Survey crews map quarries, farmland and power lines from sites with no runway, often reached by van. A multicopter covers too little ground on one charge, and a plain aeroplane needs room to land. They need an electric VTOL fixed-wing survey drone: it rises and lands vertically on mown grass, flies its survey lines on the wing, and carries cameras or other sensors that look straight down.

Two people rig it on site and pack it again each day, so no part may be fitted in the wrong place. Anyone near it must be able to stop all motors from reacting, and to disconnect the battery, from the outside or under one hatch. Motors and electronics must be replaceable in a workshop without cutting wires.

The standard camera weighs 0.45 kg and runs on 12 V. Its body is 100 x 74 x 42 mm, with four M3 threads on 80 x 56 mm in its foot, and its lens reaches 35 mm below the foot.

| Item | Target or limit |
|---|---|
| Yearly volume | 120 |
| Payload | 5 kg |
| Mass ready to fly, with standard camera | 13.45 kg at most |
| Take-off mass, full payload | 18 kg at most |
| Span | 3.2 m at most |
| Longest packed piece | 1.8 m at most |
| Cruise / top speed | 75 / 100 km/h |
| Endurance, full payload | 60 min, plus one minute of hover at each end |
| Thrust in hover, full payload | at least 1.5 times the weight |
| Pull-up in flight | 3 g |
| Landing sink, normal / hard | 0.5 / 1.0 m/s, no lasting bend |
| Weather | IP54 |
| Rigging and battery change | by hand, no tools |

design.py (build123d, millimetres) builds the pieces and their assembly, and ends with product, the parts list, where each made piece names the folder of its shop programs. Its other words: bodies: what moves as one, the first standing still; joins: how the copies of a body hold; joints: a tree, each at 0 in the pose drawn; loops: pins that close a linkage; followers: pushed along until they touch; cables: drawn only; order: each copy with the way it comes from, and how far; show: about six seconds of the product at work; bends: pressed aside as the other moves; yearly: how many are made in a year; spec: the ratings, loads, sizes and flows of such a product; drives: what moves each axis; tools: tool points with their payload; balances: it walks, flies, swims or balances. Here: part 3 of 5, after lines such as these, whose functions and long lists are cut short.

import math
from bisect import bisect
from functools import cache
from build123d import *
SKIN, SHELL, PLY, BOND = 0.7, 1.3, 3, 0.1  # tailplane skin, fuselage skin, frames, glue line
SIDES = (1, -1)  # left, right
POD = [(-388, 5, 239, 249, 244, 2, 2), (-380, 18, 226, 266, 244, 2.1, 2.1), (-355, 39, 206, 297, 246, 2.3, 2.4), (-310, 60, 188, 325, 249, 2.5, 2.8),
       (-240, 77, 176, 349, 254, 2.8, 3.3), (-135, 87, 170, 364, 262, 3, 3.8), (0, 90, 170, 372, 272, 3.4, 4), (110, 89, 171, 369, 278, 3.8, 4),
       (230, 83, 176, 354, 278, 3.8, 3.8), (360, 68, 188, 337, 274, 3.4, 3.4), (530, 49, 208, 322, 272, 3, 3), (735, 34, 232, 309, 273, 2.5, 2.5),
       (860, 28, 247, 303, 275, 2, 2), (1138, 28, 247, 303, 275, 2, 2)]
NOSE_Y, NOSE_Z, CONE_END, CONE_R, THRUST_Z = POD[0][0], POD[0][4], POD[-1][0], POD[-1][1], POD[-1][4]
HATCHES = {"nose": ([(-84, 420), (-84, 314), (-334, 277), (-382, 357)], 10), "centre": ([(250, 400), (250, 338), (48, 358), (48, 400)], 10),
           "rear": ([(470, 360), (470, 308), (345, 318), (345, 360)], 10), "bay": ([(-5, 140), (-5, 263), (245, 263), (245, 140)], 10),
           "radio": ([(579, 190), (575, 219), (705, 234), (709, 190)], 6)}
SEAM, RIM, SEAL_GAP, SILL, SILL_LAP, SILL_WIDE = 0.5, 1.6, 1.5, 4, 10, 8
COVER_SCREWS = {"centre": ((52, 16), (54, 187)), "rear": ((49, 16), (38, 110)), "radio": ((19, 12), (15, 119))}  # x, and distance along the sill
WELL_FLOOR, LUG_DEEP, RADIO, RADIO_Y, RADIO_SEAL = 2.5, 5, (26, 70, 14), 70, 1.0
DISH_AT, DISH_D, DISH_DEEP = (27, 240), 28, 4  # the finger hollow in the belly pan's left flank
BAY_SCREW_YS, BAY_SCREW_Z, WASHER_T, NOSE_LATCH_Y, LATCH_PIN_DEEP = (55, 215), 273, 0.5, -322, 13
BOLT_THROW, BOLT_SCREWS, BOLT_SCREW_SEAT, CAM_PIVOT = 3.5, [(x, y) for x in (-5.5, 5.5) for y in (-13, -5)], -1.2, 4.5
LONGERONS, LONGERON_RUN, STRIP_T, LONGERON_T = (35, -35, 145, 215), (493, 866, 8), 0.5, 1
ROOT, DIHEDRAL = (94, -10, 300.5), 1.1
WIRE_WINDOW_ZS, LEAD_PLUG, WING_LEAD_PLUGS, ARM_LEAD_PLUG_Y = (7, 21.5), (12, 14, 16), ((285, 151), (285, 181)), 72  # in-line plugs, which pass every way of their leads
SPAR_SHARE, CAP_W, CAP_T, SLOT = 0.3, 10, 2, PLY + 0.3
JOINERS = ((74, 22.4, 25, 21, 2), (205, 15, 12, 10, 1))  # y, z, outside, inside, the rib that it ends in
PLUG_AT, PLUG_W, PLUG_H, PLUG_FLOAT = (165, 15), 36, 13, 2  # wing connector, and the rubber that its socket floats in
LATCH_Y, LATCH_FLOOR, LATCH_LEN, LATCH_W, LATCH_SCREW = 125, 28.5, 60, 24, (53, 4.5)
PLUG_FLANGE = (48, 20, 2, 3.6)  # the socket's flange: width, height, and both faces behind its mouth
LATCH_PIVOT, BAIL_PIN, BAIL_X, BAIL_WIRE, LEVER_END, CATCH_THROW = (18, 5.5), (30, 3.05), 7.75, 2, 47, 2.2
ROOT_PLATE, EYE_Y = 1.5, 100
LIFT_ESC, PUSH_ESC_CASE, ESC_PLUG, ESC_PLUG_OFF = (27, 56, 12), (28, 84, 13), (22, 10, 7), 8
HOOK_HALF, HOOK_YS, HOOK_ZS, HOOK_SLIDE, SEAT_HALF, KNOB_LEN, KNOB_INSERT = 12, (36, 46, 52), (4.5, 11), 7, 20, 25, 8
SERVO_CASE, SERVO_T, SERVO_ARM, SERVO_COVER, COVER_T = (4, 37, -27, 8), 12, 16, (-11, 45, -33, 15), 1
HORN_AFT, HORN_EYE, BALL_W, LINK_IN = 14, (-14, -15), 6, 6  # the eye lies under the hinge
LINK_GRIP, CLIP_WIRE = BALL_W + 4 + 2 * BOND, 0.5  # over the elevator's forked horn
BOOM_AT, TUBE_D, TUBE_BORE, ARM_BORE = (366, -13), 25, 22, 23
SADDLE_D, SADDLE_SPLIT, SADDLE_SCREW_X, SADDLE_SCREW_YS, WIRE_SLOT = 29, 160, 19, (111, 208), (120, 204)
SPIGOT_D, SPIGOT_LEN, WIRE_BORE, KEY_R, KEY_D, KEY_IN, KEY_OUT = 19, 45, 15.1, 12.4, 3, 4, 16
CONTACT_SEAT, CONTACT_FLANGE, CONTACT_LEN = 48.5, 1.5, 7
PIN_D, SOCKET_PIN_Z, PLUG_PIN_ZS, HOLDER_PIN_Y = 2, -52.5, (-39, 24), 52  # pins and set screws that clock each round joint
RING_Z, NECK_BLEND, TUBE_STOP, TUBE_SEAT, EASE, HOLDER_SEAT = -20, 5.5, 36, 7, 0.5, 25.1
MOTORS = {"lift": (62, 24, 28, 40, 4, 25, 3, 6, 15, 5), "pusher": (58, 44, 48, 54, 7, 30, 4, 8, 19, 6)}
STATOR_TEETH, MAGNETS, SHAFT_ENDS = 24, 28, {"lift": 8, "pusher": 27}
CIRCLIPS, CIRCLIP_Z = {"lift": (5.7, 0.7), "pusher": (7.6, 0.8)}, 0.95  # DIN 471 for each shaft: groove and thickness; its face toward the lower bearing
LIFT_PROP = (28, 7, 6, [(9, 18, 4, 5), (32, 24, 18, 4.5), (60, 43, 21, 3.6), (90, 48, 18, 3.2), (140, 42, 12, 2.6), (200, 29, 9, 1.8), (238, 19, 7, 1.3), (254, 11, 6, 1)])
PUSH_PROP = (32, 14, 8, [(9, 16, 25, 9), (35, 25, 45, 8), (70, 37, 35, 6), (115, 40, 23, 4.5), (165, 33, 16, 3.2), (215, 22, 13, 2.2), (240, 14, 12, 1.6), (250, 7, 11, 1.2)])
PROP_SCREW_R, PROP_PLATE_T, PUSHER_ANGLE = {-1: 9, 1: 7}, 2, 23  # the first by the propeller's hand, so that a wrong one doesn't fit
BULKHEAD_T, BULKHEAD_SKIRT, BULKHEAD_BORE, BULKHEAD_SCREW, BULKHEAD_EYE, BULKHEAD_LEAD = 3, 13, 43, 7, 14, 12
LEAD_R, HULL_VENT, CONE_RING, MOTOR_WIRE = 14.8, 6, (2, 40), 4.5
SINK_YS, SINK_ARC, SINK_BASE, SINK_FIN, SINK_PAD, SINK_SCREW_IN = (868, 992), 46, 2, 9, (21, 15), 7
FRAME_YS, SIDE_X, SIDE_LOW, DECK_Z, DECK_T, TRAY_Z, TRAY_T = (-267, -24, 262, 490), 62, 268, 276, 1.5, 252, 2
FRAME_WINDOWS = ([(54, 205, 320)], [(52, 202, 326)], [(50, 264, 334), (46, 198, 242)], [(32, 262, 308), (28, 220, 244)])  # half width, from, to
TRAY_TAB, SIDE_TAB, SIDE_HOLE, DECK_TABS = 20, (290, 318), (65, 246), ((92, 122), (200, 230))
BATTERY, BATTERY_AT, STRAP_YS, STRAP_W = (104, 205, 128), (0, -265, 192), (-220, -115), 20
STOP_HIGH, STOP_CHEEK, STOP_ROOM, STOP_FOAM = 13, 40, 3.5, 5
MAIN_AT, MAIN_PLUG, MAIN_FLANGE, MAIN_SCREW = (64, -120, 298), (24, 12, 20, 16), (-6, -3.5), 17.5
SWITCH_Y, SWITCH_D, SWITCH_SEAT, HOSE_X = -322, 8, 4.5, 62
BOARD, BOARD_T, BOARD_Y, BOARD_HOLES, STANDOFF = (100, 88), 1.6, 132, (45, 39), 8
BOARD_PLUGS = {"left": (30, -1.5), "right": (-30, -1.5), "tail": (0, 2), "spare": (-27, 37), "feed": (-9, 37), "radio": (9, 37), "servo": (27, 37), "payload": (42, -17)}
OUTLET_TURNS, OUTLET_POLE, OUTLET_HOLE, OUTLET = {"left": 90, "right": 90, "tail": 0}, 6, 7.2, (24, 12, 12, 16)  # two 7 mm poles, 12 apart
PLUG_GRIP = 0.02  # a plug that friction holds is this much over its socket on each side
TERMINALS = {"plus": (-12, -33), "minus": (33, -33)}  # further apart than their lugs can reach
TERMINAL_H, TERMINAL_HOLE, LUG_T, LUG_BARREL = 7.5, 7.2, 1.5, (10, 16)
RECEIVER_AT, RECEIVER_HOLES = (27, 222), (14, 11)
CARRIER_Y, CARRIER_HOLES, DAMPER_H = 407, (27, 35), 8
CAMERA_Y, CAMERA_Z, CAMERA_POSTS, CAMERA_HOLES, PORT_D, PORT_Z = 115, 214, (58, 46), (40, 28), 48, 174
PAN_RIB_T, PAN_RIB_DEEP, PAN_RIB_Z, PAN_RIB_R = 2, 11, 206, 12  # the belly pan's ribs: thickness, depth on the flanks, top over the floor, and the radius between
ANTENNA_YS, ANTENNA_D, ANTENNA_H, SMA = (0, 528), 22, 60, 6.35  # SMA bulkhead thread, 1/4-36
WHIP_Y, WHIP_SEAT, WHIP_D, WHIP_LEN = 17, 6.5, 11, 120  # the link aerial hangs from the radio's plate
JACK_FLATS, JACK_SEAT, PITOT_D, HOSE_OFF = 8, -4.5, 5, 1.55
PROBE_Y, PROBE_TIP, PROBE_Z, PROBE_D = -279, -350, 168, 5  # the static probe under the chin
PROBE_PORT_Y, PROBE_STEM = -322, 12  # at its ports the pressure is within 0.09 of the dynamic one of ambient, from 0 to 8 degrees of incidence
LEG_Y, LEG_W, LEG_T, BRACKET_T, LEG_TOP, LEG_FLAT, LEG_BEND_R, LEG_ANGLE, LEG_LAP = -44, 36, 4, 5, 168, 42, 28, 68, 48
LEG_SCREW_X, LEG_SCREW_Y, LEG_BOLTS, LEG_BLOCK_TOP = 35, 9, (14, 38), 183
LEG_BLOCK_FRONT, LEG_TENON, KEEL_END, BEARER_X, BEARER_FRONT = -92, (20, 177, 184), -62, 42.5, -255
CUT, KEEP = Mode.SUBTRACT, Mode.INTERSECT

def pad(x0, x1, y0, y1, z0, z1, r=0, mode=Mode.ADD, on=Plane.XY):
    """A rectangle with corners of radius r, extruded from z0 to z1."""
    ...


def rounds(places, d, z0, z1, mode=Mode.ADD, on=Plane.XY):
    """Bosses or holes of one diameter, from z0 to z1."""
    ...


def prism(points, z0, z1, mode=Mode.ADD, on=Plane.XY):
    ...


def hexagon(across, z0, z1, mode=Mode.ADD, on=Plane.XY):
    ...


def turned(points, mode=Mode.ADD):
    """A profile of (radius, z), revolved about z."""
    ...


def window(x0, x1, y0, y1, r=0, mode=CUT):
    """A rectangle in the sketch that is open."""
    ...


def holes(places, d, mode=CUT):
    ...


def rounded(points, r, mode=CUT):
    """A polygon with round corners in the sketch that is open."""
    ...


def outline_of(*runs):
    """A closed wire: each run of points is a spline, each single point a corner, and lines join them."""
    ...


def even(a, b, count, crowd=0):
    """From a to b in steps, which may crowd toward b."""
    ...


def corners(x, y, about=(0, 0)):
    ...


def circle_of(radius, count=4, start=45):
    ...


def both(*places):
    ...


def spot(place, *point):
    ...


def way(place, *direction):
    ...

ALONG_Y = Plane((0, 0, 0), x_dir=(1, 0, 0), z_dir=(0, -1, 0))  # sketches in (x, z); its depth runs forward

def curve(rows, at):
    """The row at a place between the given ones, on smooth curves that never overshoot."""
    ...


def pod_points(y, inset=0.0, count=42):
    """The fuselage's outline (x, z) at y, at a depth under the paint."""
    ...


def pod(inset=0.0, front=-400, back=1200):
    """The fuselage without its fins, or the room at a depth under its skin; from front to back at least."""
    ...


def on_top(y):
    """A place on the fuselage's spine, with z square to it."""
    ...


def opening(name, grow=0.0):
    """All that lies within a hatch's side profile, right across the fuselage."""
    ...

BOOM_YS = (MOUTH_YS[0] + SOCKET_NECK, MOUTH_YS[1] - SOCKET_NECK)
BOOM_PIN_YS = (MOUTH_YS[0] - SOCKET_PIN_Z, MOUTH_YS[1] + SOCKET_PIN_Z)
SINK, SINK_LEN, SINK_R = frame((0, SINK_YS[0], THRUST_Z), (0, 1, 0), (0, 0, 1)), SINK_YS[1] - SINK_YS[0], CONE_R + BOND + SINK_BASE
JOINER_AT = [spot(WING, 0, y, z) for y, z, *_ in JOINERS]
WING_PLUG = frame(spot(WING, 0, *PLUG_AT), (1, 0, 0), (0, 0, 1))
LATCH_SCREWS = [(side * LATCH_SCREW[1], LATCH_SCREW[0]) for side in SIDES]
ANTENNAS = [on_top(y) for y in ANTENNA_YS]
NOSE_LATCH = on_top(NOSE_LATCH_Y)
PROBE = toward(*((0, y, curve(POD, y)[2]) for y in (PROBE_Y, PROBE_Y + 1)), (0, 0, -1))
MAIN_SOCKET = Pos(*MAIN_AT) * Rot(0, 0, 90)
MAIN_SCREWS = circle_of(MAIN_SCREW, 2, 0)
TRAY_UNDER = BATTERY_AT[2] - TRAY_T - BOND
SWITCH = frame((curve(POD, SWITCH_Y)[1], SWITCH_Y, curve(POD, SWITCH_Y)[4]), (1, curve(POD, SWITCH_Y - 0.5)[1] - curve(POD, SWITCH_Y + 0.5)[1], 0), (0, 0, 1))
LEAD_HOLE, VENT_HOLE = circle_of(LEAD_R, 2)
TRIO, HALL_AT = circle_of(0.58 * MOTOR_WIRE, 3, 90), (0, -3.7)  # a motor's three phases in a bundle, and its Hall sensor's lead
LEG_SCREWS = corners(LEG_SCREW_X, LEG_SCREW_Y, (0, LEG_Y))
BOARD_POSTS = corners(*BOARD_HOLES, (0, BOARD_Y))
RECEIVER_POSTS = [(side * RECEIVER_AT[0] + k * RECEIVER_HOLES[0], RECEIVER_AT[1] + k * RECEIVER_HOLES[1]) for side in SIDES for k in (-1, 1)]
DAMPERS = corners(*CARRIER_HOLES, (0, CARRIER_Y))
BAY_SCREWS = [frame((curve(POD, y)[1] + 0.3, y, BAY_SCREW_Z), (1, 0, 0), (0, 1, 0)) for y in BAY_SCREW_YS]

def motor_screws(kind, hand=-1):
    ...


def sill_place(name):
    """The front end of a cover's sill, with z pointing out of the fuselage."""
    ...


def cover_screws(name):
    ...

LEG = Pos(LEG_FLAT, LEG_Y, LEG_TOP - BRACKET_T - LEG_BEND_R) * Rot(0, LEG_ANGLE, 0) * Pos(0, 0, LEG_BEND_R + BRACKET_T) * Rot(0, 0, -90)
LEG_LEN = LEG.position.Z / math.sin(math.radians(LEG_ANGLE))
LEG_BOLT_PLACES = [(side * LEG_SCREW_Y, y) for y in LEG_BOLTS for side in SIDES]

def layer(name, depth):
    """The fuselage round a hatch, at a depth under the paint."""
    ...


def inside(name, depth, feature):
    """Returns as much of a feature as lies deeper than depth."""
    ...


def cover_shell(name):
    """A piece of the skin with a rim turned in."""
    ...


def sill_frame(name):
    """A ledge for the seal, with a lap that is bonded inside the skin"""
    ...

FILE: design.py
def radio_gasket(thick, stops):
    """A sheet on the radio's sill, clear of the four stops that set its squeeze."""
    on = Plane(sill_place("radio"))
    with BuildPart() as part:
        pad(-40, 40, 7, COVER_SCREWS["radio"][1][1] + 5.5, SEAM - RADIO_SEAL, SEAM - RADIO_SEAL + thick, on=on)
        rounds(cover_screws("radio"), stops, -5, 5, CUT, on)
    return part.part


def radio_way():
    on = Plane(sill_place("radio"))
    pad(-RADIO[0] / 2 - 1, RADIO[0] / 2 + 1, RADIO_Y - RADIO[1] / 2 - 6, RADIO_Y + RADIO[1] / 2 + 1, -10, 10, 3, CUT, on)
    rounds([(0, WHIP_Y)], 11, -10, 10, CUT, on)
    pad(-3, 3, WHIP_Y, RADIO_Y, -10, 10, mode=CUT, on=on)


def make_radio_sill():
    on = Plane(sill_place("radio"))
    with BuildPart() as part:
        add(layer("radio", SHELL + BOND) & opening("radio", 5))
        add(opening("radio", -SEAM), mode=CUT)
        add(radio_gasket(3, 7), mode=CUT)
        radio_way()
        rounds(cover_screws("radio"), 4, -10, 10, CUT, on)
    return part.part


def make_radio_seal():
    with BuildPart() as part:
        add(radio_gasket(1.5 * RADIO_SEAL, 7.4) & layer("radio", SHELL + 3 * BOND))
        radio_way()
    return part.part


def make_sink_seal():
    """Foam tape round the heat sink's pad, squeezed in the boom's window"""
    with BuildPart() as part:
        pad(-SINK_PAD[1] - 1.5, SINK_PAD[1] + 1.5, -1.5, SINK_LEN + 1.5, 15, 40, 2.4, on=Plane.YZ)
        pad(-SINK_PAD[1], SINK_PAD[1], 0, SINK_LEN, 15, 40, mode=CUT, on=Plane.YZ)
        rounds([(0, 0)], 2 * CONE_R, -5, SINK_LEN + 5, KEEP)
        rounds([(0, 0)], 2 * (CONE_R - SHELL), -5, SINK_LEN + 5, CUT)
    return part.part


def make_antenna_pad(k):
    """Spreads a knock on the aerial over the skin, and keeps its jack from turning"""
    on = Plane(ANTENNAS[k])
    with BuildPart() as part:
        pad(-16, 16, -16, 16, JACK_SEAT - 1.5, 0, 5, on=on)
        add(pod(SHELL + BOND, ANTENNA_YS[k] - 20, ANTENNA_YS[k] + 20), mode=KEEP)
        rounds([(0, 0)], 6.6, -10, 0, CUT, on)
        hexagon(JACK_FLATS + 0.3, -10, JACK_SEAT, CUT, on)
    return part.part


def make_nose_hatch():
    """A tongue under the sill behind, a spring latch in front."""
    rear, latch = Plane(on_top(HATCHES["nose"][0][0][0])), Plane(NOSE_LATCH)
    with BuildPart() as part:
        cover_shell("nose")
        pad(-15, 15, -8, -1.5, -SILL_WIDE - 2.8, -1, on=rear)
        prism([(-8, -SILL_WIDE - 0.7), (6, -SILL_WIDE - 0.7), (10, -SILL_WIDE - 1.9), (10, -SILL_WIDE - 2.8), (-8, -SILL_WIDE - 2.8)], -15, 15, on=Plane(rear.location * Plane.YZ.location))
        add(inside("nose", 0.6, lambda: pad(-9, 9, -17, 14, 5 - LATCH_PIN_DEEP, 0, 2, on=latch)))
        pad(-2.3, 2.3, -2.5, BOLT_THROW + 2.5, -12, 2, 2.2, CUT, latch)
        rounds(BOLT_SCREWS, 2.8, -12, 2, CUT, latch)
        rounds(BOLT_SCREWS, 5.2, BOLT_SCREW_SEAT, 2, CUT, latch)
    return part.part


def make_nose_sill():
    with BuildPart() as part:
        sill_frame("nose")
        add(inside("nose", SHELL + 0.6, lambda: pad(-8, 8, -41, -30, 2 - LATCH_PIN_DEEP, 0, on=Plane(NOSE_LATCH))) - opening("nose", SEAL_GAP + 0.3))
        pad(-4, 4, -41, -31.4, 1.6 - LATCH_PIN_DEEP, -SILL_WIDE - 1.2, on=Plane(NOSE_LATCH))  # the bolt's keeper
    return part.part


def lug_notches():
    for at in both(*BAY_SCREWS):
        pad(-16, 16, -6.3, 6.3, -14, -LUG_DEEP + BOND, mode=CUT, on=Plane(at))


def make_belly_pan():
    """Comes off with the payload; its four lugs reach up inside the skin, and a rib through each pair of posts carries the payload to its flanks."""
    posts, (y, z) = corners(*CAMERA_POSTS, (0, CAMERA_Y)), DISH_AT
    flank_x, dish_r = min(pod_points(y, 0, 360)[270:], key=lambda p: abs(p[1] - z))[0], (DISH_D ** 2 / 4 + DISH_DEEP ** 2) / (2 * DISH_DEEP)
    dish = Locations(Pos(flank_x + dish_r - DISH_DEEP, y, z) * Rot(0, 0, -90))
    rim_z = HATCHES["bay"][0][1][1] - SEAM - RIM / 2
    def fittings():
        with dish:
            Sphere(dish_r + RIM)
        rounds(posts, 9, 160, CAMERA_Z)
        for _, y in posts[::2]:
            half = curve(POD, y)[1] - PAN_RIB_DEEP
            with BuildSketch(ALONG_Y.offset(-y)) as rib:
                window(-100, 100, 160, rim_z, mode=Mode.ADD)
                window(-half, half, PAN_RIB_Z, rim_z + 2 * PAN_RIB_R, PAN_RIB_R)
            extrude(rib.sketch, PAN_RIB_T / 2, both=True)
        rounds([(0, CAMERA_Y)], PORT_D + 9, 160, PORT_Z + 2.5)
        for side in SIDES:
            for at in BAY_SCREWS:
                x, y, z = at.position
                lug = [(x - LUG_DEEP - 6, z + 6), (x - LUG_DEEP, z + 6), (x - LUG_DEEP, z - 11.3), (x, z - 11.3), (x, z - 30), (x - 3, z - 30), (x - LUG_DEEP - 6, z - 14)]
                prism([(side * a, b) for a, b in lug], -y - 6, -y + 6, on=ALONG_Y)
    with BuildPart() as part:
        cover_shell("bay")
        add(inside("bay", 0.6, fittings))
        with dish:
            Sphere(dish_r, mode=CUT)
        rounds(posts, 4, CAMERA_Z - 6, CAMERA_Z, CUT)
        rounds([(0, CAMERA_Y)], PORT_D, 160, PORT_Z, CUT)  # the camera's window
        rounds([(0, CAMERA_Y)], PORT_D + 4.2, PORT_Z, PORT_Z + 5, CUT)
        for at in both(*BAY_SCREWS):
            rounds([(0, 0)], 5, -14, 0, CUT, Plane(at))
    return part.part


def make_bay_sill():
    def bosses():
        for at in both(*BAY_SCREWS):
            pad(-7, 7, -10, 10, -LUG_DEEP - 1, 0, on=Plane(at))
    with BuildPart() as part:
        sill_frame("bay")
        add(inside("bay", SHELL + 0.6, bosses))
        lug_notches()
        for at in both(*BAY_SCREWS):
            rounds([(0, 0)], 4.5, -14, 0, CUT, Plane(at))
    return part.part


def make_seal(name):
    """Foam tape on the sill, which the cover squeezes from 3 to 2, and drawn 2.75 thick"""
    with BuildPart() as part:
        add(layer(name, 2) & opening(name, SEAL_GAP - 0.05))
        add(opening(name, -SEAM - 0.8), mode=CUT)
        add(layer(name, 4.4 if name == "bay" else 6), mode=CUT)
    return part.part


# ---------------------------------------------------------------- inside the fuselage

def side_top(y):
    front, back = sorted(HATCHES["centre"][0][1:3])
    return front[1] + (back[1] - front[1]) * max(y - front[0], 0) / (back[0] - front[0]) - SILL_LAP - 1


def make_frame(k):
    """The battery's end stop, the two frames at the wing, and the one behind the avionics."""
    y = FRAME_YS[k]
    faces = [pod_points(y + side * PLY / 2, SHELL + BOND) for side in SIDES]
    points = [min(pair, key=lambda p: math.hypot(p[0], p[1] - curve(POD, y)[4])) for pair in zip(*faces)]
    tray = BATTERY_AT[2] - TRAY_T if k < 2 else TRAY_Z
    with BuildPart() as part:
        with BuildSketch(ALONG_Y):
            add(Face(Wire([Edge.make_spline([Vector(p) for p in points], periodic=True, parameters=list(range(len(points) + 1)))])))
            for half, low, high in FRAME_WINDOWS[k]:
                window(-half, half, low, high, 7)
            window(-TRAY_TAB - BOND, TRAY_TAB + BOND, tray - BOND, tray + TRAY_T + BOND)
            if k == 0:
                window(-100, 100, 274, 420)
                holes([(side * HOSE_X, SIDE_HOLE[1]) for side in SIDES], 7)
            if k in (1, 2):
                for side in SIDES:
                    window(side * SIDE_X - SLOT / 2, side * SIDE_X + SLOT / 2, SIDE_TAB[0] - BOND, SIDE_TAB[1] + BOND)
                holes([(side * SIDE_HOLE[0], SIDE_HOLE[1]) for side in SIDES], 16)
            if k == 3:
                window(-9, 9, 0, curve(POD, y)[2] + SHELL + STRIP_T + 1.2)  # the belly's seam strip
            if k == 1:
                window(-LEG_TENON[0] - 0.2, LEG_TENON[0] + 0.2, LEG_TENON[1] - 0.2, LEG_TENON[2] + 0.2)
        extrude(amount=PLY / 2, both=True)
    return part.part


def make_side_plate():
    """Carries the joiners' sleeves between the two frames at the wing."""
    front, back = FRAME_YS[1] + PLY / 2 + BOND, FRAME_YS[2] - PLY / 2 - BOND
    _, y, z = WING_PLUG.position
    with BuildPart() as part:
        with BuildSketch(Plane.YZ):
            Polygon((front, SIDE_LOW), (back, SIDE_LOW), *((at, side_top(at)) for at in (back, HATCHES["centre"][0][2][0], front)), align=None)
            window(front - PLY, back + PLY, *SIDE_TAB, mode=Mode.ADD)
            for at, (_, _, d, *_) in zip(JOINER_AT, JOINERS):
                holes([(at.Y, at.Z)], d + 2.2)
            window(y - 26, y + 24, z - 22, z + 12, 7)
            for tab in DECK_TABS:
                window(tab[0] - BOND, tab[1] + BOND, DECK_Z - BOND, DECK_Z + DECK_T + 0.7)
            holes([(at, level) for at in (0, 28) for level in (290, 324)] + [(104, 320), (66, 288), (228, 304)], 22)
        extrude(amount=PLY / 2, both=True)
    return part.part


def make_deck():
    half = SIDE_X - PLY / 2 - BOND
    with BuildPart() as part:
        with BuildSketch():
            window(-half, half, DECK_TABS[0][0] - 8, DECK_TABS[1][1] + 12, 4, Mode.ADD)
            for tab in DECK_TABS:
                window(-half - PLY, half + PLY, *tab, mode=Mode.ADD)
            window(-34, 34, BOARD_Y - 36, BOARD_Y + 36, 8)
            window(-40, 40, BOARD_Y + 50, BOARD_Y + 68, 8)
            holes(BOARD_POSTS + RECEIVER_POSTS, 4.2)
        extrude(amount=DECK_T)
    return part.part


def tray(k, half):
    window(-half, half, FRAME_YS[k] + PLY / 2 + BOND, FRAME_YS[k + 1] - PLY / 2 - BOND, 3, Mode.ADD)
    window(-TRAY_TAB, TRAY_TAB, FRAME_YS[k] - PLY / 2, FRAME_YS[k + 1] + PLY / 2, mode=Mode.ADD)


def make_battery_tray():
    """Whole over the leg block, where it is the upper flange of the box that takes the legs' moment."""
    with BuildPart() as part:
        with BuildSketch():
            tray(0, 44)
            for side in SIDES:
                for y in (-245, -205, -165):
                    window(side * 9, side * 35, y - 15, y + 15, 6)
        extrude(amount=-TRAY_T)
    return part.part


def make_battery_stop():
    """Bears on the front frame. Its foam presses the pack against the nose frame and centres it, whatever its size and swelling within 2 mm."""
    half, back, end = BATTERY[0] / 2 + STOP_ROOM, FRAME_YS[1] - PLY / 2 - BOND, BATTERY_AT[1] + BATTERY[1] + STOP_ROOM
    with BuildPart() as part:
        pad(-half - 3, half + 3, end - STOP_CHEEK, end + 3, 0, STOP_HIGH)
        pad(-42, 42, end, back, 0, STOP_HIGH - 4)
        pad(-half, half, end - STOP_CHEEK - 5, end, 0, STOP_HIGH, mode=CUT)
        for x0, x1 in ((-39, -1.5), (1.5, 39)):
            pad(x0, x1, end + 3, back - 3, 0, STOP_HIGH, 3, CUT)
    return part.part


def make_battery_pad():
    """Foam strip round the inside of the stop, bevelled to lead the pack in."""
    half, end = BATTERY[0] / 2 + STOP_ROOM, BATTERY_AT[1] + BATTERY[1] + STOP_ROOM
    with BuildPart() as part:
        pad(-half, half, end - STOP_CHEEK, end, 1, STOP_HIGH)
        pad(STOP_FOAM - half, half - STOP_FOAM, end - STOP_CHEEK - 5, end - STOP_FOAM, 0, STOP_HIGH, mode=CUT)
        chamfer([edge for edge in part.edges().group_by(Axis.Z)[-1] if edge.center().Y < end - 1 and abs(edge.center().X) < half - STOP_FOAM + 1], 3)
    return part.part


def make_main_shelf():
    """Holds the isolator's socket upright beside the pack, under the open nose hatch."""
    (x, y, z), (w, h, *_), half = MAIN_AT, MAIN_PLUG, MAIN_SCREW + 7
    top, skin = z + MAIN_FLANGE[0], lambda depth: pod(depth, y - half, y + half)
    with BuildPart() as part:
        pad(x, 100, y - half, y + half, top - 36, top)
        add(skin(SHELL + 2), mode=CUT)
        pad(x - h / 2 - 2.5, 100, y - half, y + half, top - 4, top)
        for side in SIDES:
            prism([(x - h / 2, top - 4), (100, top - 4), (100, top - 48)], -y + side * half, -y + side * (half - 2), on=ALONG_Y)
        add(skin(SHELL + BOND), mode=KEEP)
        pad(-w / 2 - 0.3, w / 2 + 0.3, -h / 2 - 0.3, h / 2 + 0.3, -20, 0, 1, CUT, Plane(MAIN_SOCKET))
        rounds(MAIN_SCREWS, 4, MAIN_FLANGE[0] - 4, 0, CUT, Plane(MAIN_SOCKET))
    return part.part


def make_switch_pad():
    """Gives the arming switch's nut a flat seat."""
    with BuildPart() as part:
        rounds([(0, 0)], 20, -SWITCH_SEAT, 0, on=Plane(SWITCH))
        add(pod(SHELL + BOND, SWITCH_Y - 15, SWITCH_Y + 15), mode=KEEP)
        rounds([(0, 0)], SWITCH_D + 0.3, -8, 0, CUT, Plane(SWITCH))
    return part.part


def belly_web(x, front, back):
    """A web that stands between the belly and the battery tray, notched for the straps."""
    def belly(y):
        points = pod_points(y, SHELL + (BOND if x else 3 * BOND), 360)[270:]
        (x0, z0), (x1, z1) = next(pair for pair in zip(points, points[1:]) if pair[1][0] > x)
        return y, z0 + (z1 - z0) * (x - x0) / (x1 - x0)
    with BuildPart() as part:
        with BuildSketch(Plane.YZ):
            add(Face(outline_of([belly(y) for y in even(front, back, 10)], [(back, TRAY_UNDER)], [(front, TRAY_UNDER)])))
            for y in STRAP_YS:
                window(y - STRAP_W / 2 - 1, y + STRAP_W / 2 + 1, TRAY_UNDER - 2, TRAY_UNDER)
        extrude(amount=PLY / 2, both=True)
    return part.part


def make_keel():
    """Backs the belly's seam, bears the battery tray, and ends in the leg block's slot."""
    return belly_web(0, FRAME_YS[0] + PLY / 2 + BOND, KEEL_END)


def make_gear_bearer():
    """One on each flank of the leg block. With keel, tray and belly they make a box between the two frames, which takes a foot's drag."""
    return belly_web(BEARER_X + PLY / 2, BEARER_FRONT, FRAME_YS[1] - PLY / 2 - BOND)


def make_avionics_tray():
    with BuildPart() as part:
        with BuildSketch():
            tray(2, 42)
            holes(DAMPERS, 3.4)
            window(-17, 17, CARRIER_Y - 40, CARRIER_Y + 68, 10)
        extrude(amount=TRAY_T)
    return part.part


def make_camera_plate():
    x, y = CAMERA_POSTS
    with BuildPart() as part:
        with BuildSketch():
            window(-x - 6, x + 6, -y - 6, y + 6, 6, Mode.ADD)
            holes([(0, 0)], 62)
            holes(corners(x, y) + corners(*CAMERA_HOLES), 3.4)
        extrude(amount=TRAY_T)
    return part.part


def make_pitot_block():
    with BuildPart() as part:
        add(pod(SHELL + 2 * BOND, back=-340))
        pad(-40, 40, NOSE_Y + 8, NOSE_Y + 20, NOSE_Z - 5, NOSE_Z + 5, mode=KEEP)
        rounds([(0, NOSE_Z)], PITOT_D + BOND, 0, -NOSE_Y, CUT, ALONG_Y)
    return part.part

def make_probe_block():
    """Laps the chin's seam, and holds the static probe's stem."""
    with BuildPart() as part:
        pad(-14, 14, -8, 8, -5, 0, 4, on=Plane(PROBE))
        rounds([(0, 0)], PROBE_D + 6, -PROBE_STEM, 0, on=Plane(PROBE))
        add(pod(SHELL + BOND, PROBE_Y - 15, PROBE_Y + 15), mode=KEEP)
        rounds([(0, 0)], PROBE_D + BOND, -PROBE_STEM, 0, CUT, Plane(PROBE))
    return part.part


def make_power_board():
    """The bare board: shunts, fuses, capacitors and two regulators are placed on it."""
    with BuildPart() as part:
        pad(-BOARD[0] / 2, BOARD[0] / 2, -BOARD[1] / 2, BOARD[1] / 2, 0, BOARD_T, 3)
        rounds(corners(*BOARD_HOLES), 3.2, 0, BOARD_T, CUT)
        rounds(TERMINALS.values(), TERMINAL_HOLE, 0, BOARD_T, CUT)
        for name, turn in OUTLET_TURNS.items():
            rounds(circle_of(OUTLET_POLE, 2, turn), OUTLET_HOLE, 0, BOARD_T, CUT, Plane(Pos(*BOARD_PLUGS[name])))
    return part.part


# ---------------------------------------------------------------- legs

def make_leg_block():
    """Takes the leg bracket's screws. It fills the box between belly, battery tray and both bearers, forks round the keel, and is tenoned through the front frame"""
    half, back, floor = BEARER_X - PLY / 2 - BOND, FRAME_YS[1] - PLY / 2 - BOND, LEG_TOP + 6.5
    with BuildPart() as part:
        pad(-half, half, LEG_BLOCK_FRONT, back, LEG_TOP, TRAY_UNDER)
        add(pod(SHELL + BOND, LEG_BLOCK_FRONT, 0), mode=KEEP)
        pad(-LEG_TENON[0], LEG_TENON[0], back, back + PLY, *LEG_TENON[1:])
        pad(-PLY / 2 - BOND, PLY / 2 + BOND, LEG_BLOCK_FRONT, KEEL_END + 0.5, LEG_TOP, TRAY_UNDER, mode=CUT)
        for side in SIDES:
            pad(side * 4.5, side * (half - 3), LEG_BLOCK_FRONT + 3, KEEL_END - 1.5, floor + 1, TRAY_UNDER, 3, CUT)
            pad(side * 1.5, side * (LEG_SCREW_X - 7), KEEL_END + 3.5, back - 3, floor, TRAY_UNDER, 3, CUT)
        rounds(LEG_SCREWS, 4.5, LEG_TOP, LEG_BLOCK_TOP, CUT)
        rounds(LEG_SCREWS, 5, LEG_BLOCK_TOP - 6, LEG_BLOCK_TOP, CUT)
        rounds(LEG_SCREWS, 7, LEG_BLOCK_TOP, TRAY_UNDER, CUT)
    return part.part


def make_leg_pad():
    """Ends close to the screws, so that the bracket can bow between them."""
    with BuildPart() as part:
        pad(-LEG_SCREW_X - 6, LEG_SCREW_X + 6, LEG_Y - LEG_W / 2, LEG_Y + LEG_W / 2, LEG_TOP, LEG_BLOCK_TOP, 4)
        add(pod(-BOND, -80, 0), mode=CUT)
        rounds(LEG_SCREWS, 4.5, LEG_TOP, LEG_BLOCK_TOP, CUT)
    return part.part


def make_leg_bracket():
    knee = (LEG_FLAT, LEG_TOP - BRACKET_T - LEG_BEND_R)
    with BuildPart() as part:
        pad(0, LEG_FLAT, LEG_Y - LEG_W / 2, LEG_Y + LEG_W / 2, LEG_TOP - BRACKET_T, LEG_TOP)
        revolve(part.faces().sort_by(Axis.X)[-1], Axis((knee[0], 0, knee[1]), (0, 1, 0)), LEG_ANGLE)
        pad(-LEG_W / 2, LEG_W / 2, 0, LEG_LAP, -BRACKET_T, 0, on=Plane(LEG))
        rounds(LEG_BOLT_PLACES, 4.5, -BRACKET_T, 0, CUT, Plane(LEG))
        mirror(about=Plane.YZ)
        rounds(LEG_SCREWS, 4.5, LEG_TOP - BRACKET_T, LEG_TOP, CUT)
    return part.part


def make_leg():
    with BuildPart() as part:
        with BuildSketch():
            rounded([(-LEG_W / 2, 3), (LEG_W / 2, 3), (LEG_W / 2, LEG_LAP), (11, LEG_LEN), (-11, LEG_LEN), (-LEG_W / 2, LEG_LAP)], 6, Mode.ADD)
            holes(LEG_BOLT_PLACES, 4.5)
        extrude(amount=LEG_T)
    return part.part

# ---------------------------------------------------------------- bought units

@cache
def make_tube(d, bore, length, closed=0):
    with BuildPart() as part:
        rounds([(0, 0)], d, 0, length)
        rounds([(0, 0)], bore, 0, length - closed, CUT)
    return part.part


@cache
def make_eased_tube(d, bore, length, outside=0.0, inside=0.0, closed=0):
    """A joiner or a sleeve, with a lead-in at each open end."""
    end = [(bore / 2, length - closed), (0, length - closed), (0, length)] if closed else [(bore / 2, length - 3 * inside), *[(bore / 2 + inside, length)] * bool(inside)]
    mouth = [*[(bore / 2 + inside, 0)] * bool(inside), (bore / 2, 3 * inside)]
    rim = [(d / 2 - outside, length), (d / 2, length - 3 * outside), (d / 2, 3 * outside), (d / 2 - outside, 0)] if outside else [(d / 2, length), (d / 2, 0)]
    with BuildPart() as part:
        turned([*mouth, *end, *rim][::-1])
    return part.part


def make_arm(length):
    with BuildPart() as part:
        add(make_tube(TUBE_D, ARM_BORE, length))
        rounds([(0, PLUG_PIN_ZS[1] - TUBE_SEAT), (0, length + TUBE_STOP - HOLDER_PIN_Y)], PIN_D + 0.05, 0, TUBE_D, CUT, Plane.YZ)
    return part.part


def make_boom():
    with BuildPart() as part:
        add(make_tube(TUBE_D, TUBE_BORE, BOOM_YS[1] - BOOM_YS[0]))
        pad(-7, 7, *(BOOM_YS[0] - ROOT[1] - y for y in WIRE_SLOT), 0, TUBE_D, 6, CUT, Plane((0, 0, 0), x_dir=(1, 0, 0), z_dir=(0, 1, 0)))
        rounds([(0, y - BOOM_YS[0]) for y in BOOM_PIN_YS], PIN_D + 0.05, 0, TUBE_D, CUT, ALONG_Y)
    return part.part


@cache
def make_block(x, y, z, r=0, tapped=(), d=3):
    """A strip, or the case of a unit with its fixing holes."""
    with BuildPart() as part:
        pad(-x / 2, x / 2, -y / 2, y / 2, 0, z, r)
        if tapped:
            rounds(tapped, d, 0, 6, CUT)
    return part.part


@cache
def make_controller(case, tapped):
    """With a socket in its top for the supply's plug, and one for the motor's."""
    with BuildPart() as part:
        add(make_block(*case, 2, tapped))
        for side in SIDES:
            prism(key_outline(*ESC_PLUG[:2]), -5, 0, CUT, Plane(esc_plug_place(case, side)))
    return part.part


def esc_plug_place(case, side):
    return Pos(0, side * ESC_PLUG_OFF, case[2]) * Rot(0, 0, 90 - 90 * side)


def make_controller_plug():
    """Its leads leave sideways, along y."""
    w, long, high = ESC_PLUG
    with BuildPart() as part:
        pad(-w / 2, w / 2, -long / 2, long / 2, 0, high, 1)
        plug_nose(w, long, 4.7, PLUG_GRIP)
    return part.part


@cache
def stator_core(kind):
    outside, top, _, _, foot, *_, seat, _ = MOTORS[kind]
    with BuildPart() as part:
        with BuildSketch(Plane.XY.offset(foot + 4.5)):
            Circle(outside / 2 - 14)
            with PolarLocations(outside / 2 - 9.5, STATOR_TEETH):
                Rectangle(10, 2.4)
            with PolarLocations(outside / 2 - 4.4, STATOR_TEETH):
                Rectangle(1, outside / 13)
            Circle(seat / 2 + 1, mode=CUT)
        extrude(amount=top - foot - 9.5)
    return part.part


@cache
def make_stator(kind, hand=-1):
    _, top, _, base, foot, _, thread, _, seat, width = MOTORS[kind]
    with BuildPart() as part:
        rounds([(0, 0)], base, 0, foot)
        rounds([(0, 0)], seat + 4, 0, top - 3)
        add(stator_core(kind))
        rounds([(0, 0)], seat - 2, 0, top, CUT)
        rounds([(0, 0)], seat, 0, 1 + width, CUT)
        rounds([(0, 0)], seat, top - 3 - width, top, CUT)
        rounds(motor_screws(kind, hand), thread, 0, foot, CUT)
        if kind == "pusher":
            rounds([LEAD_HOLE, VENT_HOLE], BULKHEAD_LEAD - 2, 0, foot, CUT)
    return part.part


@cache
def make_windings(kind):
    outside, top, _, _, foot, *_ = MOTORS[kind]
    with BuildPart() as part:
        rounds([(0, 0)], outside - 11, foot + 2.5, top - 3)
        rounds([(0, 0)], outside - 27, foot, top, CUT)
        add(stator_core(kind), mode=CUT)
    return part.part


@cache
def make_rotor(kind, hand=-1):
    """The bell with its magnets, vents, hub and shaft."""
    outside, top, hub, _, foot, _, _, shaft, _, _ = MOTORS[kind]
    r, (groove, thick) = outside / 2, CIRCLIPS[kind]
    with BuildPart() as part:
        turned([(0, -1), (shaft / 2 - 0.01, -1), (shaft / 2 - 0.01, top - 2.9), (shaft / 2 + 1.2, top - 2.9), (shaft / 2 + 1.2, top - 2), (r - 1.3, top - 2), (r - 1.3, foot + 1.5), (r, foot + 1.5),
                (r, top - 2), (r - 2, top), (13, top), (13, hub), (shaft / 2, hub), (shaft / 2, hub + SHAFT_ENDS[kind]), (0, hub + SHAFT_ENDS[kind])])
        turned([(groove / 2, CIRCLIP_Z - thick), (shaft, CIRCLIP_Z - thick), (shaft, CIRCLIP_Z + 0.1), (groove / 2, CIRCLIP_Z + 0.1)], CUT)
        with BuildSketch(Plane.XY.offset(foot + 4.5)):
            with PolarLocations(r - 2.2, MAGNETS):
                Rectangle(2.2, outside / 13)
        extrude(amount=top - foot - 9.5)
        rounds(circle_of(r / 2 + 5.5, 8, 22.5), r / 3, top - 2, top, CUT)
        if kind == "lift":
            rounds(circle_of(PROP_SCREW_R[hand], 2, 90), 3, top - 2, hub, CUT)
        else:
            rounds(circle_of(PROP_SCREW_R[hand], 2, PUSHER_ANGLE), 3, hub, hub + 4)  # drive pins
    return part.part


def make_bearing(kind):
    *_, shaft, seat, width = MOTORS[kind]
    return make_tube(seat, shaft, width)


def make_circlip(kind):
    """Holds the bell against the propeller's pull, on the lower bearing's inner ring
    Its lugs are left out"""
    shaft, (groove, thick) = MOTORS[kind][7], CIRCLIPS[kind]
    with BuildPart() as part:
        with BuildSketch(Plane.XY.offset(CIRCLIP_Z)):
            Circle(shaft / 2 + 1.2)
            holes([(0, 0)], groove)
            window(-0.5, 0.5, 0, shaft)
        extrude(amount=-thick)
    return part.part


@cache
def make_propeller(kind, hand=1):
    """Two blades along y; hand 1 pushes toward +z when it turns anticlockwise about z."""
    hub, high, bore, rows = LIFT_PROP if kind == "lift" else PUSH_PROP
    def section(radius, chord, angle, thick):
        shares = [(k / 7) ** 2 for k in range(8)]
        point = lambda u, up: spot(Pos(0, radius, high / 2) * Rot(0, hand * angle, 0), hand * chord * (u - 0.42), 0,
                                   0.16 * (chord - 15) * (u * (1 - u) - 0.2) + up * thick * (1.2 * u ** 0.5 * (1 - u) + 0.06 * u))
        return outline_of([*(point(u, 1) for u in shares[::-1]), *(point(u, -1) for u in shares[1:])])
    blade = Solid.make_loft([section(*row) for row in rows])
    with BuildPart() as part:
        rounds([(0, 0)], hub, 0, high)
        add([blade, Rot(0, 0, 180) * blade])
        rounds([(0, 0)], bore + 0.05, -5, high + 5, CUT)
        rounds([(0, 0)], hub + 1, high, high + 9, CUT)
        rounds([(0, 0)], hub + 1, -9, 0, CUT)
        rounds(circle_of(PROP_SCREW_R[hand], 2, 90), 3.2, 0 if kind == "lift" else high - 4.5, high, CUT)
    return part.part


def make_arm_connector(male):
    """Three poles and the Hall sensor's three pins. Each half has a flange to stop on, and a hole for the set screw that holds it, so that it is renewed with its tail."""
    face = CONTACT_FLANGE - CONTACT_SEAT
    with BuildPart() as part:
        if male:
            rounds([(0, 0)], WIRE_BORE - BOND, -SPIGOT_LEN, 12 - SPIGOT_LEN)
            rounds([(0, 0)], SPIGOT_D - 1.6, -SPIGOT_LEN - CONTACT_FLANGE, -SPIGOT_LEN)
            rounds([(0, PLUG_PIN_ZS[0])], PIN_D + 0.05, 6.3, 8, CUT, Plane.YZ)
        else:
            rounds([(0, 0)], WIRE_BORE - BOND, face - 13, face)
            rounds([(0, 0)], SPIGOT_D - 0.4, -CONTACT_SEAT, face)
            rounds([(0, SOCKET_PIN_Z)], PIN_D + 0.05, 6.4, 8, CUT, ALONG_Y)
        for places, d in ((circle_of(3.8, 3, 90), 3.5), (circle_of(4.9, 3, 30)[:2] + [(0, 0)], 1)):
            if male:
                rounds(places, d, face - CONTACT_LEN, -SPIGOT_LEN)
            else:
                with Locations(*((x, y, face) for x, y in places)):
                    CounterSinkHole(d / 2 + 0.1, d / 2 + 0.5, CONTACT_LEN + 0.5, 90)
    return part.part


def make_lead_connector(male):
    """One half of a round in-line pair for three phases and the Hall lead; a flat keys its nose."""
    d, front, back = LEAD_PLUG
    with BuildPart() as part:
        rounds([(0, 0)], d, *((0, front) if male else (-back, 0)))
        with BuildSketch() as nose:
            Circle(d / 2 - 1 + PLUG_GRIP * male)
            window(-d, d, d / 2 - 1.8, d)
        extrude(nose.sketch, -7 if male else -7.3, mode=Mode.ADD if male else CUT)
    return part.part


def key_outline(w, h, play=0.0):
    return [(a * (w / 2 - 2 + play), b * (h / 2 - 2 + play)) for a, b in ((-1, -1), (1, -1), (1, 0.3), (0.8, 1), (-0.8, 1), (-1, 0.3))]


def plug_nose(w, h, long, over):
    """Keyed by two cut corners, and tapered to find its socket."""
    add(Solid.make_loft([Wire.make_polygon([(x, y, z) for x, y in key_outline(w, h, play)]) for z, play in ((0, over), (2 - long, over), (-long, -0.8))], True))


def make_connector(w, h, front, back, male, over=-0.01):
    """One half of a pair that mates at z = 0."""
    with BuildPart() as part:
        pad(-w / 2, w / 2, -h / 2, h / 2, *((0, front) if male else (-back, 0)), 1)
        plug_nose(w, h, 7, over) if male else prism(key_outline(w, h), -7.3, 0, CUT)
    return part.part


def make_wing_socket():
    """Its flange floats between the fairing's seat and the root plate."""
    wide, high, front, back = PLUG_FLANGE
    with BuildPart() as part:
        pad(-wide / 2, wide / 2, -high / 2, high / 2, -back, -front, 2)
        pad(-PLUG_W / 2 + 1, PLUG_W / 2 - 1, -PLUG_H / 2 + 1, PLUG_H / 2 - 1, -back, -front, mode=CUT)
        add(make_connector(PLUG_W, PLUG_H, 16, 22, False))
    return part.part


def make_main_socket():
    w, h, *_ = MAIN_PLUG
    with BuildPart() as part:
        add(make_connector(*MAIN_PLUG, False))
        for side in SIDES:
            pad(side * (w / 2 - 1), side * (MAIN_SCREW + 4), -h / 2 + 1, h / 2 - 1, *MAIN_FLANGE)
        rounds(MAIN_SCREWS, 3.4, *MAIN_FLANGE, CUT)
    return part.part


def make_main_plug():
    """The isolator. It is pulled straight up by its finger loop; its leads leave at the front, below the loop."""
    w, h, high, _ = MAIN_PLUG
    with BuildPart() as part:
        add(make_connector(*MAIN_PLUG, True, PLUG_GRIP))
        pad(-w / 2, w / 2, high - 10, high + 24, 3 - h / 2, -h / 2, 10, on=ALONG_Y)
        pad(2.5 - w / 2, w / 2 - 2.5, high + 1.5, high + 21.5, 3 - h / 2, -h / 2, 8, CUT, ALONG_Y)
    return part.part


def make_board_socket():
    with BuildPart() as part:
        add(make_connector(*OUTLET, False))
        rounds(circle_of(OUTLET_POLE, 2, 0), OUTLET_HOLE - 0.2, -OUTLET[3] - 3, -OUTLET[3])
    return part.part


def make_terminal():
    with BuildPart() as part:
        turned([(2.5, -BOARD_T), (TERMINAL_HOLE / 2 - 0.1, -BOARD_T), (TERMINAL_HOLE / 2 - 0.1, 0), (5, 0), (5, TERMINAL_H), (2.5, TERMINAL_H)])
    return part.part


def make_lug():
    """A ring with its barrel bent upright."""
    ahead, high = LUG_BARREL
    with BuildPart() as part:
        pad(-5, 5, -ahead - 4, 5, 0, LUG_T, 4)
        rounds([(0, -ahead)], 7, 0, high)
        rounds([(0, 0)], 5.3, 0, LUG_T, CUT)
    return part.part


def make_boot():
    """Covers a terminal, its screw and its lug."""
    ahead, high = LUG_BARREL
    with BuildPart() as part:
        pad(-6.6, 6.6, -ahead - 5.6, 6.6, -TERMINAL_H + 0.5, 6.5, 5.5)
        rounds([(0, -ahead)], 9.4, 0, high + 2)
        pad(-5.4, 5.4, -ahead - 4.4, 5.4, -TERMINAL_H, 5.3, 4.3, CUT)
        rounds([(0, -ahead)], 6.8, 0, high + 2, CUT)
    return part.part


def make_latch_base():
    """A draw latch's base, with the block that its lever turns on."""
    y, z = LATCH_PIVOT
    with BuildPart() as part:
        pad(-4.5, 4.5, y - 5, LATCH_SCREW[0], 0, 1, 2)
        pad(-8, 8, LATCH_SCREW[0] - 4, LATCH_SCREW[0] + 4, 0, 1, 2)
        pad(-2.4, 2.4, y - 2, y + 2, 0, z)
        rounds([LATCH_PIVOT], 4, -2.4, 2.4, on=Plane.YZ)
        rounds(LATCH_SCREWS, 2.4, 0, 1, CUT)
    return part.part


def make_latch_lever():
    """Its lever. Shut, the bail's line lies 2.5 under the pivot, so that its pull holds the lever on the base."""
    y, z = LATCH_PIVOT
    with BuildPart() as part:
        prism([(y, z - 2.3), (y + 6, 1.02), (LEVER_END - 10, 1.02), (LEVER_END - 7, 3.5), (LEVER_END, 3.5), (LEVER_END, 5), (LEVER_END - 4, 5), (LEVER_END - 7, z + 2.3), (y, z + 2.3)], -4.5, 4.5, on=Plane.YZ)
        rounds([LATCH_PIVOT], 4.6, -4.5, 4.5, on=Plane.YZ)
        pad(-2.45, 2.45, y - 5, y + 4, 0, 10, mode=CUT)
        rounds([BAIL_PIN], 2.55, -4.5, 4.5, CUT, Plane.YZ)
    return part.part


def make_latch_bail():
    """Its bail of spring wire, which pulls 200 N on the root plate's tongue. Its preload is drawn as 0.3 into the tongue"""
    (y, z), bar = BAIL_PIN, 0.3 - ROOT_PLATE - BOND / 2 - BAIL_WIRE / 2
    with BuildPart() as part:
        with BuildLine(Plane.XY.offset(z)) as wire:
            FilletPolyline((-BAIL_X, y + 7), (-BAIL_X, bar), (BAIL_X, bar), (BAIL_X, y + 7), radius=1.5)
        with BuildSketch(Plane(wire.line @ 0, z_dir=wire.line % 0)):
            Circle(BAIL_WIRE / 2)
        sweep()
    return part.part


def make_latch_yoke():
    """Its trunnion, with a spring barrel and a setting nut for each leg of the bail. The springs are set to 1.5 of their 3 mm; passing centre adds 0.4."""
    y, z = BAIL_PIN
    with BuildPart() as part:
        rounds([BAIL_PIN], 2.5, -BAIL_X, BAIL_X, on=Plane.YZ)
        for side in SIDES:
            rounds([(side * BAIL_X, z)], 4, -y - 2.5, 14 - y, on=ALONG_Y)
            hexagon(3.5, -y - 5, -y - 2.5, on=ALONG_Y.shift_origin((side * BAIL_X, 0, z)))
            rounds([(side * BAIL_X, z)], BAIL_WIRE, -y - 5, 14 - y, CUT, ALONG_Y)
    return part.part


def make_latch_catch():
    """Its sprung safety catch, which laps the lever's end until it is slid back."""
    with BuildPart() as part:
        prism([(LEVER_END + 0.3, 1.02), (LEVER_END + 5, 1.02), (LEVER_END + 5, 7.5), (LEVER_END + 0.5, 7.5), (LEVER_END - 1.5, 5.5), (LEVER_END - 1.5, 5.05), (LEVER_END + 0.3, 5.05)], -2.2, 2.2, on=Plane.YZ)
    return part.part


def make_hatch_latch():
    """The case of a sprung bolt."""
    with BuildPart() as part:
        pad(-5, 5, -16.5, 14, -LATCH_PIN_DEEP - 4, -LATCH_PIN_DEEP + 5, 1)
        pad(-8.5, 8.5, -16.5, -1.5, -LATCH_PIN_DEEP, -LATCH_PIN_DEEP + 5, 1)
        rounds([(0, -LATCH_PIN_DEEP)], 3.1, -12, 17, CUT, ALONG_Y)
        pad(-2.05, 2.05, -2.02, BOLT_THROW + 2.02, -LATCH_PIN_DEEP - 0.1, 0, 2, CUT)
        rounds(BOLT_SCREWS, 2.5, -LATCH_PIN_DEEP, 0, CUT)
    return part.part


def make_hatch_bolt():
    """Its knob draws it back from under the keeper."""
    with BuildPart() as part:
        rounds([(0, -LATCH_PIN_DEEP)], 3, -6, 33.5, on=ALONG_Y)
        rounds([(0, 0)], 4, -LATCH_PIN_DEEP, 6)
    return part.part


def make_lever_stud():
    """A cam lever's M4 stud and thrust pad."""
    with BuildPart() as part:
        rounds([(0, 0)], 4, -10, 0)
        rounds([(0, 0)], 11, 0, 1.5)
        pad(-1.2, 1.2, -2, 2, 0, CAM_PIVOT + 2)
    return part.part


def make_lever():
    """Its forked lever, shut and laid along the fuselage."""
    with BuildPart() as part:
        rounds([(0, CAM_PIVOT)], 2 * (CAM_PIVOT - 1.52), -4, 4, on=Plane.YZ)
        prism([(-1, 2.2), (-1, 7), (-24, 6.5), (-62, 4), (-62, 1.5), (-24, 2.5)], -3, 3, on=Plane.YZ)
        pad(-1.25, 1.25, -4, 5, 0, 10, mode=CUT)
    return part.part


def make_push_switch():
    with BuildPart() as part:
        turned([(0, -15), (3, -15), (3, -10), (SWITCH_D / 2, -10), (SWITCH_D / 2, 0), (6, 0), (6, 1.5), (3, 1.5), (3, 4), (0, 4)])
    return part.part


@cache
def make_bush(hole, bore, length):
    """A rubber cable bush, a little larger than its hole, with its collar on z = 0"""
    with BuildPart() as part:
        turned([(bore / 2, -length), (hole / 2 - 0.3, -length), (hole / 2 + 0.1, 0.6 - length), (hole / 2 + 0.1, 0), (hole / 2 + 1.2, 0), (hole / 2 + 1.2, 1.2), (bore / 2, 1.2)])
    return part.part


def make_lead_bush():
    """Closes the bulkhead's hole round the pusher's four leads"""
    with BuildPart() as part:
        turned([(3, 0.2 - BULKHEAD_T), (BULKHEAD_LEAD / 2 - 0.3, 0.2 - BULKHEAD_T), (BULKHEAD_LEAD / 2 + 0.1, 0.8 - BULKHEAD_T), (BULKHEAD_LEAD / 2 + 0.1, 0),
                (BULKHEAD_LEAD / 2 + 0.6, 0), (BULKHEAD_LEAD / 2 + 0.6, 1.2), (3, 1.2)])
        rounds(TRIO, MOTOR_WIRE + 0.2, -5, 5, CUT)
        rounds([HALL_AT], 2.2, -5, 5, CUT)
    return part.part


def make_link_pin():
    """A clevis pin with a knob, pulled by hand to free the elevator's rod"""
    with BuildPart() as part:
        turned([(0, -LINK_GRIP - 3), (0.6, -LINK_GRIP - 3), (1, -LINK_GRIP - 2.2), (1, 0), (2, 0), (2, 1), (1.5, 2), (1.5, 6), (3.5, 8), (3.5, 10), (0, 10)])
        rounds([(0, -LINK_GRIP - CLIP_WIRE)], CLIP_WIRE + BOND, -2, 2, CUT, ALONG_Y)
    return part.part


def make_link_clip():
    """The pin's R-clip"""
    with BuildPart() as part:
        with BuildLine() as wire:
            FilletPolyline((0, -4), (0, 9), (3.5, 9), (3.5, 5), (0.9, 1.8), (1.25, 0), (0.9, -1.8), (2.5, -4), radius=1.2)
        with BuildSketch(Plane(wire.line @ 0, z_dir=wire.line % 0)):
            Circle(CLIP_WIRE / 2)
        sweep()
    return part.part


def make_thumb_screw():
    """A shoulder, and a spade head that lies along the flight."""
    with BuildPart() as part:
        turned([*shank(4, KNOB_LEN), (7, 0), (7, 2), (4, 3.5), (0, 3.5)])
        pad(-8, 8, 2, 13, -2, 2, 3, on=Plane.YZ)
    return part.part


def make_servo():
    a, b, c, d = SERVO_CASE
    with BuildPart() as part:
        pad(-SERVO_T / 2, SERVO_T / 2, c, d, -b, -a, 1)
        rounds([(0, 0)], 5.05, -a - 5, -a, CUT)
    return part.part


def make_servo_arm():
    with BuildPart() as part:
        rounds([(0, 0)], 5, -SERVO_CASE[0] - 4.9, 0)
        with BuildSketch(Plane.XY.offset(-2)):
            holes([(0, 0)], 9, Mode.ADD)
            holes([(0, SERVO_ARM)], 6, Mode.ADD)
            Polygon((4, 0), (3, SERVO_ARM), (-3, SERVO_ARM), (-4, 0), align=None)
            holes([(0, SERVO_ARM)], 2)
        extrude(amount=2.5)
    return part.part


def make_link_ball():
    with BuildPart() as part:
        Sphere(2.5)
        rounds([(0, 0)], 3, -BALL_W / 2, BALL_W / 2)
        rounds([(0, 0)], 2.05, -BALL_W / 2, BALL_W / 2, CUT)
    return part.part


def make_link_eye():
    with BuildPart() as part:
        rounds([(0, 0)], 7.5, -1.2, 1.2)
        pad(-1.8, 1.8, 0, 5, -1.2, 1.2)
        rounds([(0, 0)], 4, -4.5, -14, on=ALONG_Y)
        Sphere(2.53, mode=CUT)
        rounds([(0, 0)], 2, 1 - LINK_IN, -14, CUT, ALONG_Y)
    return part.part


def make_antenna():
    r = ANTENNA_D / 2
    with BuildPart() as part:
        turned([(5.2, 0), (r + 2, 0), (r + 2, 4), (r, 7), (r - 0.5, ANTENNA_H - 2), (r - 2.5, ANTENNA_H), (0, ANTENNA_H), (0, 9), (SMA / 2, 9), (SMA / 2, 2), (5.2, 2)])
    return part.part


def make_whip():
    r = WHIP_D / 2
    with BuildPart() as part:
        turned([(5, 0), (r, 0), (r, 22), (r - 1, 26), (r - 1.5, WHIP_LEN - 2), (r - 3, WHIP_LEN), (0, WHIP_LEN), (0, 9), (SMA / 2, 9), (SMA / 2, 2), (5, 2)])
    return part.part


def make_antenna_jack():
    with BuildPart() as part:
        turned([(0, -12), (2.5, -12), (2.5, JACK_SEAT), (SMA / 2, JACK_SEAT), (SMA / 2, 7), (0, 7)])
        hexagon(JACK_FLATS, JACK_SEAT - 2.5, JACK_SEAT)
    return part.part


def make_jack_nut():
    with BuildPart() as part:
        hexagon(JACK_FLATS, 0, 1.6)
        rounds([(0, 0)], SMA, 0, 1.6, CUT)
    return part.part


def make_pitot():
    """Takes total pressure at the nose."""
    with BuildPart() as part:
        turned([(0.75, -38), (1.2, -38), (1.2, -28), (PITOT_D / 2, -28), (PITOT_D / 2, 0.1), (4.5, 0.1), (3, 10), (1.5, 19), (0.75, 19)])
    return part.part


def make_static_probe():
    """A tube with a shut, round tip that bends forward from its collar, with a ring of four ports."""
    out, r = way(PROBE, 0, 0, 1), PROBE_D / 2
    knee, tip = PROBE.position + out * ((PROBE_Z - PROBE.position.Z) / out.Z), Vector(0, PROBE_TIP + r, PROBE_Z)
    def tube(d, start, mode):
        with BuildLine() as centre:
            FilletPolyline(spot(PROBE, 0, 0, start), knee, tip, radius=11)
        with BuildSketch(Plane(PROBE).offset(start)) as section:
            Circle(d / 2)
        sweep(section.sketch, centre.line, mode=mode)
    with BuildPart() as part:
        tube(PROBE_D, -PROBE_STEM - 1, Mode.ADD)
        with BuildSketch(Plane.XY.offset(PROBE_Z)) as cap:
            holes([(0, tip.Y)], PROBE_D, Mode.ADD)
            window(-r, 0, PROBE_TIP, tip.Y)
            window(-r, r, tip.Y, tip.Y + r)
        revolve(cap.sketch, Axis(tip, (0, 1, 0)))
        rounds([(0, 0)], PROBE_D + 5, BOND, 1.5, on=Plane(PROBE))
        rounds([(0, 0)], 2.4, -PROBE_STEM - 8, -PROBE_STEM, on=Plane(PROBE))
        tube(1.5, -PROBE_STEM - 8, CUT)
        rounds([(PROBE_PORT_Y, PROBE_Z)], 0.8, -r, r, CUT, Plane.YZ)
        rounds([(0, PROBE_PORT_Y)], 0.8, PROBE_Z - r, PROBE_Z + r, CUT)
    return part.part


def make_disc(d, thick):
    with BuildPart() as part:
        rounds([(0, 0)], d, 0, thick)
    return part.part


def make_battery():
    with BuildPart() as part:
        pad(-BATTERY[0] / 2, BATTERY[0] / 2, 0, BATTERY[2], 0, -BATTERY[1], 6, on=ALONG_Y)
        loop = lambda inset: [(BATTERY[1] / 2 + y, BATTERY[2] + z) for y, z in ((inset - 36, -inset), (36 - inset, -inset), (26 - inset, 12 - inset), (inset - 26, 12 - inset))]
        with BuildPart():  # its lifting loop
            prism(loop(0), -12, 12, on=Plane.YZ)
            prism(loop(2), -12, 12, CUT, Plane.YZ)
    return part.part


def make_strap():
    """Round the battery and its tray."""
    with BuildPart() as part:
        for grow, mode in ((1.2, Mode.ADD), (0, CUT)):
            pad(-BATTERY[0] / 2 - grow, BATTERY[0] / 2 + grow, -TRAY_T - grow, BATTERY[2] + grow, -STRAP_W / 2, STRAP_W / 2, 6 + grow, mode, ALONG_Y)
    return part.part

def make_autopilot():
    """The flight computer's cube on its carrier, with rows of sockets."""
    x, y = CARRIER_HOLES
    with BuildPart() as part:
        pad(-x - 5, x + 5, -y - 5, y + 5, 0, 1.6, 3)
        pad(-19, 19, -19, 19, 1.6, 24, 2)
        for at in (-30, 30):
            pad(-20, 20, at - 4, at + 4, 1.6, 7.5)
        for at in (-26, 26):
            pad(at - 3, at + 3, -26, 26, 1.6, 6)
        rounds(corners(x, y), 3.3, 0, 2, CUT)
    return part.part


def make_receiver():
    x, y = RECEIVER_HOLES
    with BuildPart() as part:
        pad(-x - 4, x + 4, -y - 4, y + 4, 0, 1.6, 2)
        pad(-8, 8, -11, 11, 1.6, 4.5)
        rounds([(-x, -y), (x, y)], 3.3, 0, 2, CUT)
    return part.part


def make_camera():
    with BuildPart() as part:
        add(make_block(100, 74, 42, 5, tuple(corners(*CAMERA_HOLES))))
        turned([(0, 1), (29, 1), (29, -26), (25, -28), (25, -35), (21, -35), (21, -33), (0, -32)])
    return part.part


# ---------------------------------------------------------------- standard parts

def shank(d, length):
    return [(0, -length), (0.38 * d, -length), (d / 2, 0.12 * d - length), (d / 2, 0)]


def drive_socket(across, top, deep):
    hexagon(across, top - deep, top, CUT)


@cache
def make_cap_screw(d, length):
    head, key = {2: (3.8, 1.5), 3: (5.5, 2.5), 4: (7, 3)}[d]
    with BuildPart() as part:
        turned([*shank(d, length), (head / 2, 0), (head / 2, 0.9 * d), (0.45 * head, d), (0, d)])
        drive_socket(key, d, 0.55 * d)
    return part.part


@cache
def make_button_screw(d, length):
    head, high = 1.9 * d, 0.55 * d
    with BuildPart() as part:
        turned([*shank(d, length), (head / 2, 0), (head / 2, 0.15 * high), (0.455 * head, 0.4 * high), (0.2 * head, high), (0, high)])
        drive_socket(0.63 * d, high, 0.6 * high)
    return part.part


@cache
def make_tapping_screw(d, length):
    with BuildPart() as part:
        turned([(0, -length), (0.1 * d, -length), (d / 2, 0.8 * d - length), (d / 2, 0), (0.95 * d, 0), (0.95 * d, 0.48 * d), (0.63 * d, 0.83 * d), (0, 0.83 * d)])
        drive_socket(0.7 * d, 0.83 * d, 0.45 * d)
    return part.part


@cache
def make_lock_nut(d):
    across, body, high = {2: (4, 1.6, 2.2), 4: (7, 3.2, 5), 8: (13, 6.8, 9.2)}[d]
    with BuildPart() as part:
        hexagon(across, 0, body)
        turned([(0, body), (0.47 * across, body), (0.4 * across, high), (0, high)])
        rounds([(0, 0)], d, 0, high, CUT)
    return part.part


@cache
def make_pin(d, z0, z1):
    with BuildPart() as part:
        turned([(0, z0), (0.4 * d, z0), (d / 2, z0 + 0.1 * d), (d / 2, z1 - 0.1 * d), (0.4 * d, z1), (0, z1)])
    return part.part


@cache
def make_set_screw(d, length):
    with BuildPart() as part:
        turned([*shank(d, length), (0, 0)])
        drive_socket(0.45 * d, 0, 0.39 * length)
    return part.part


@cache
def make_insert(d, length):
    with BuildPart() as part:
        turned([(d / 2, 0), (d / 2 + 0.5, 0), (d / 2 + 0.5, -length), (d / 2, -length)])
    return part.part


def make_o_ring(bore, cord):
    with BuildPart() as part:
        Torus((bore + cord) / 2, cord / 2)
    return part.part


def make_thin_nut():
    with BuildPart() as part:
        hexagon(13, 0, 4)
        turned([(SWITCH_D / 2, 0), (6.5, 0), (7.5, 0.8), (7.5, 3.2), (6.5, 4), (SWITCH_D / 2, 4)], KEEP)
    return part.part


# ---------------------------------------------------------------- where the pieces go

def each(places, *local):
    return [place * at for place in places for at in local]


def at_all(points, z=0.0, turn=Rot(0, 0, 0)):
    return [Pos(x, y, z) * turn for x, y in points]
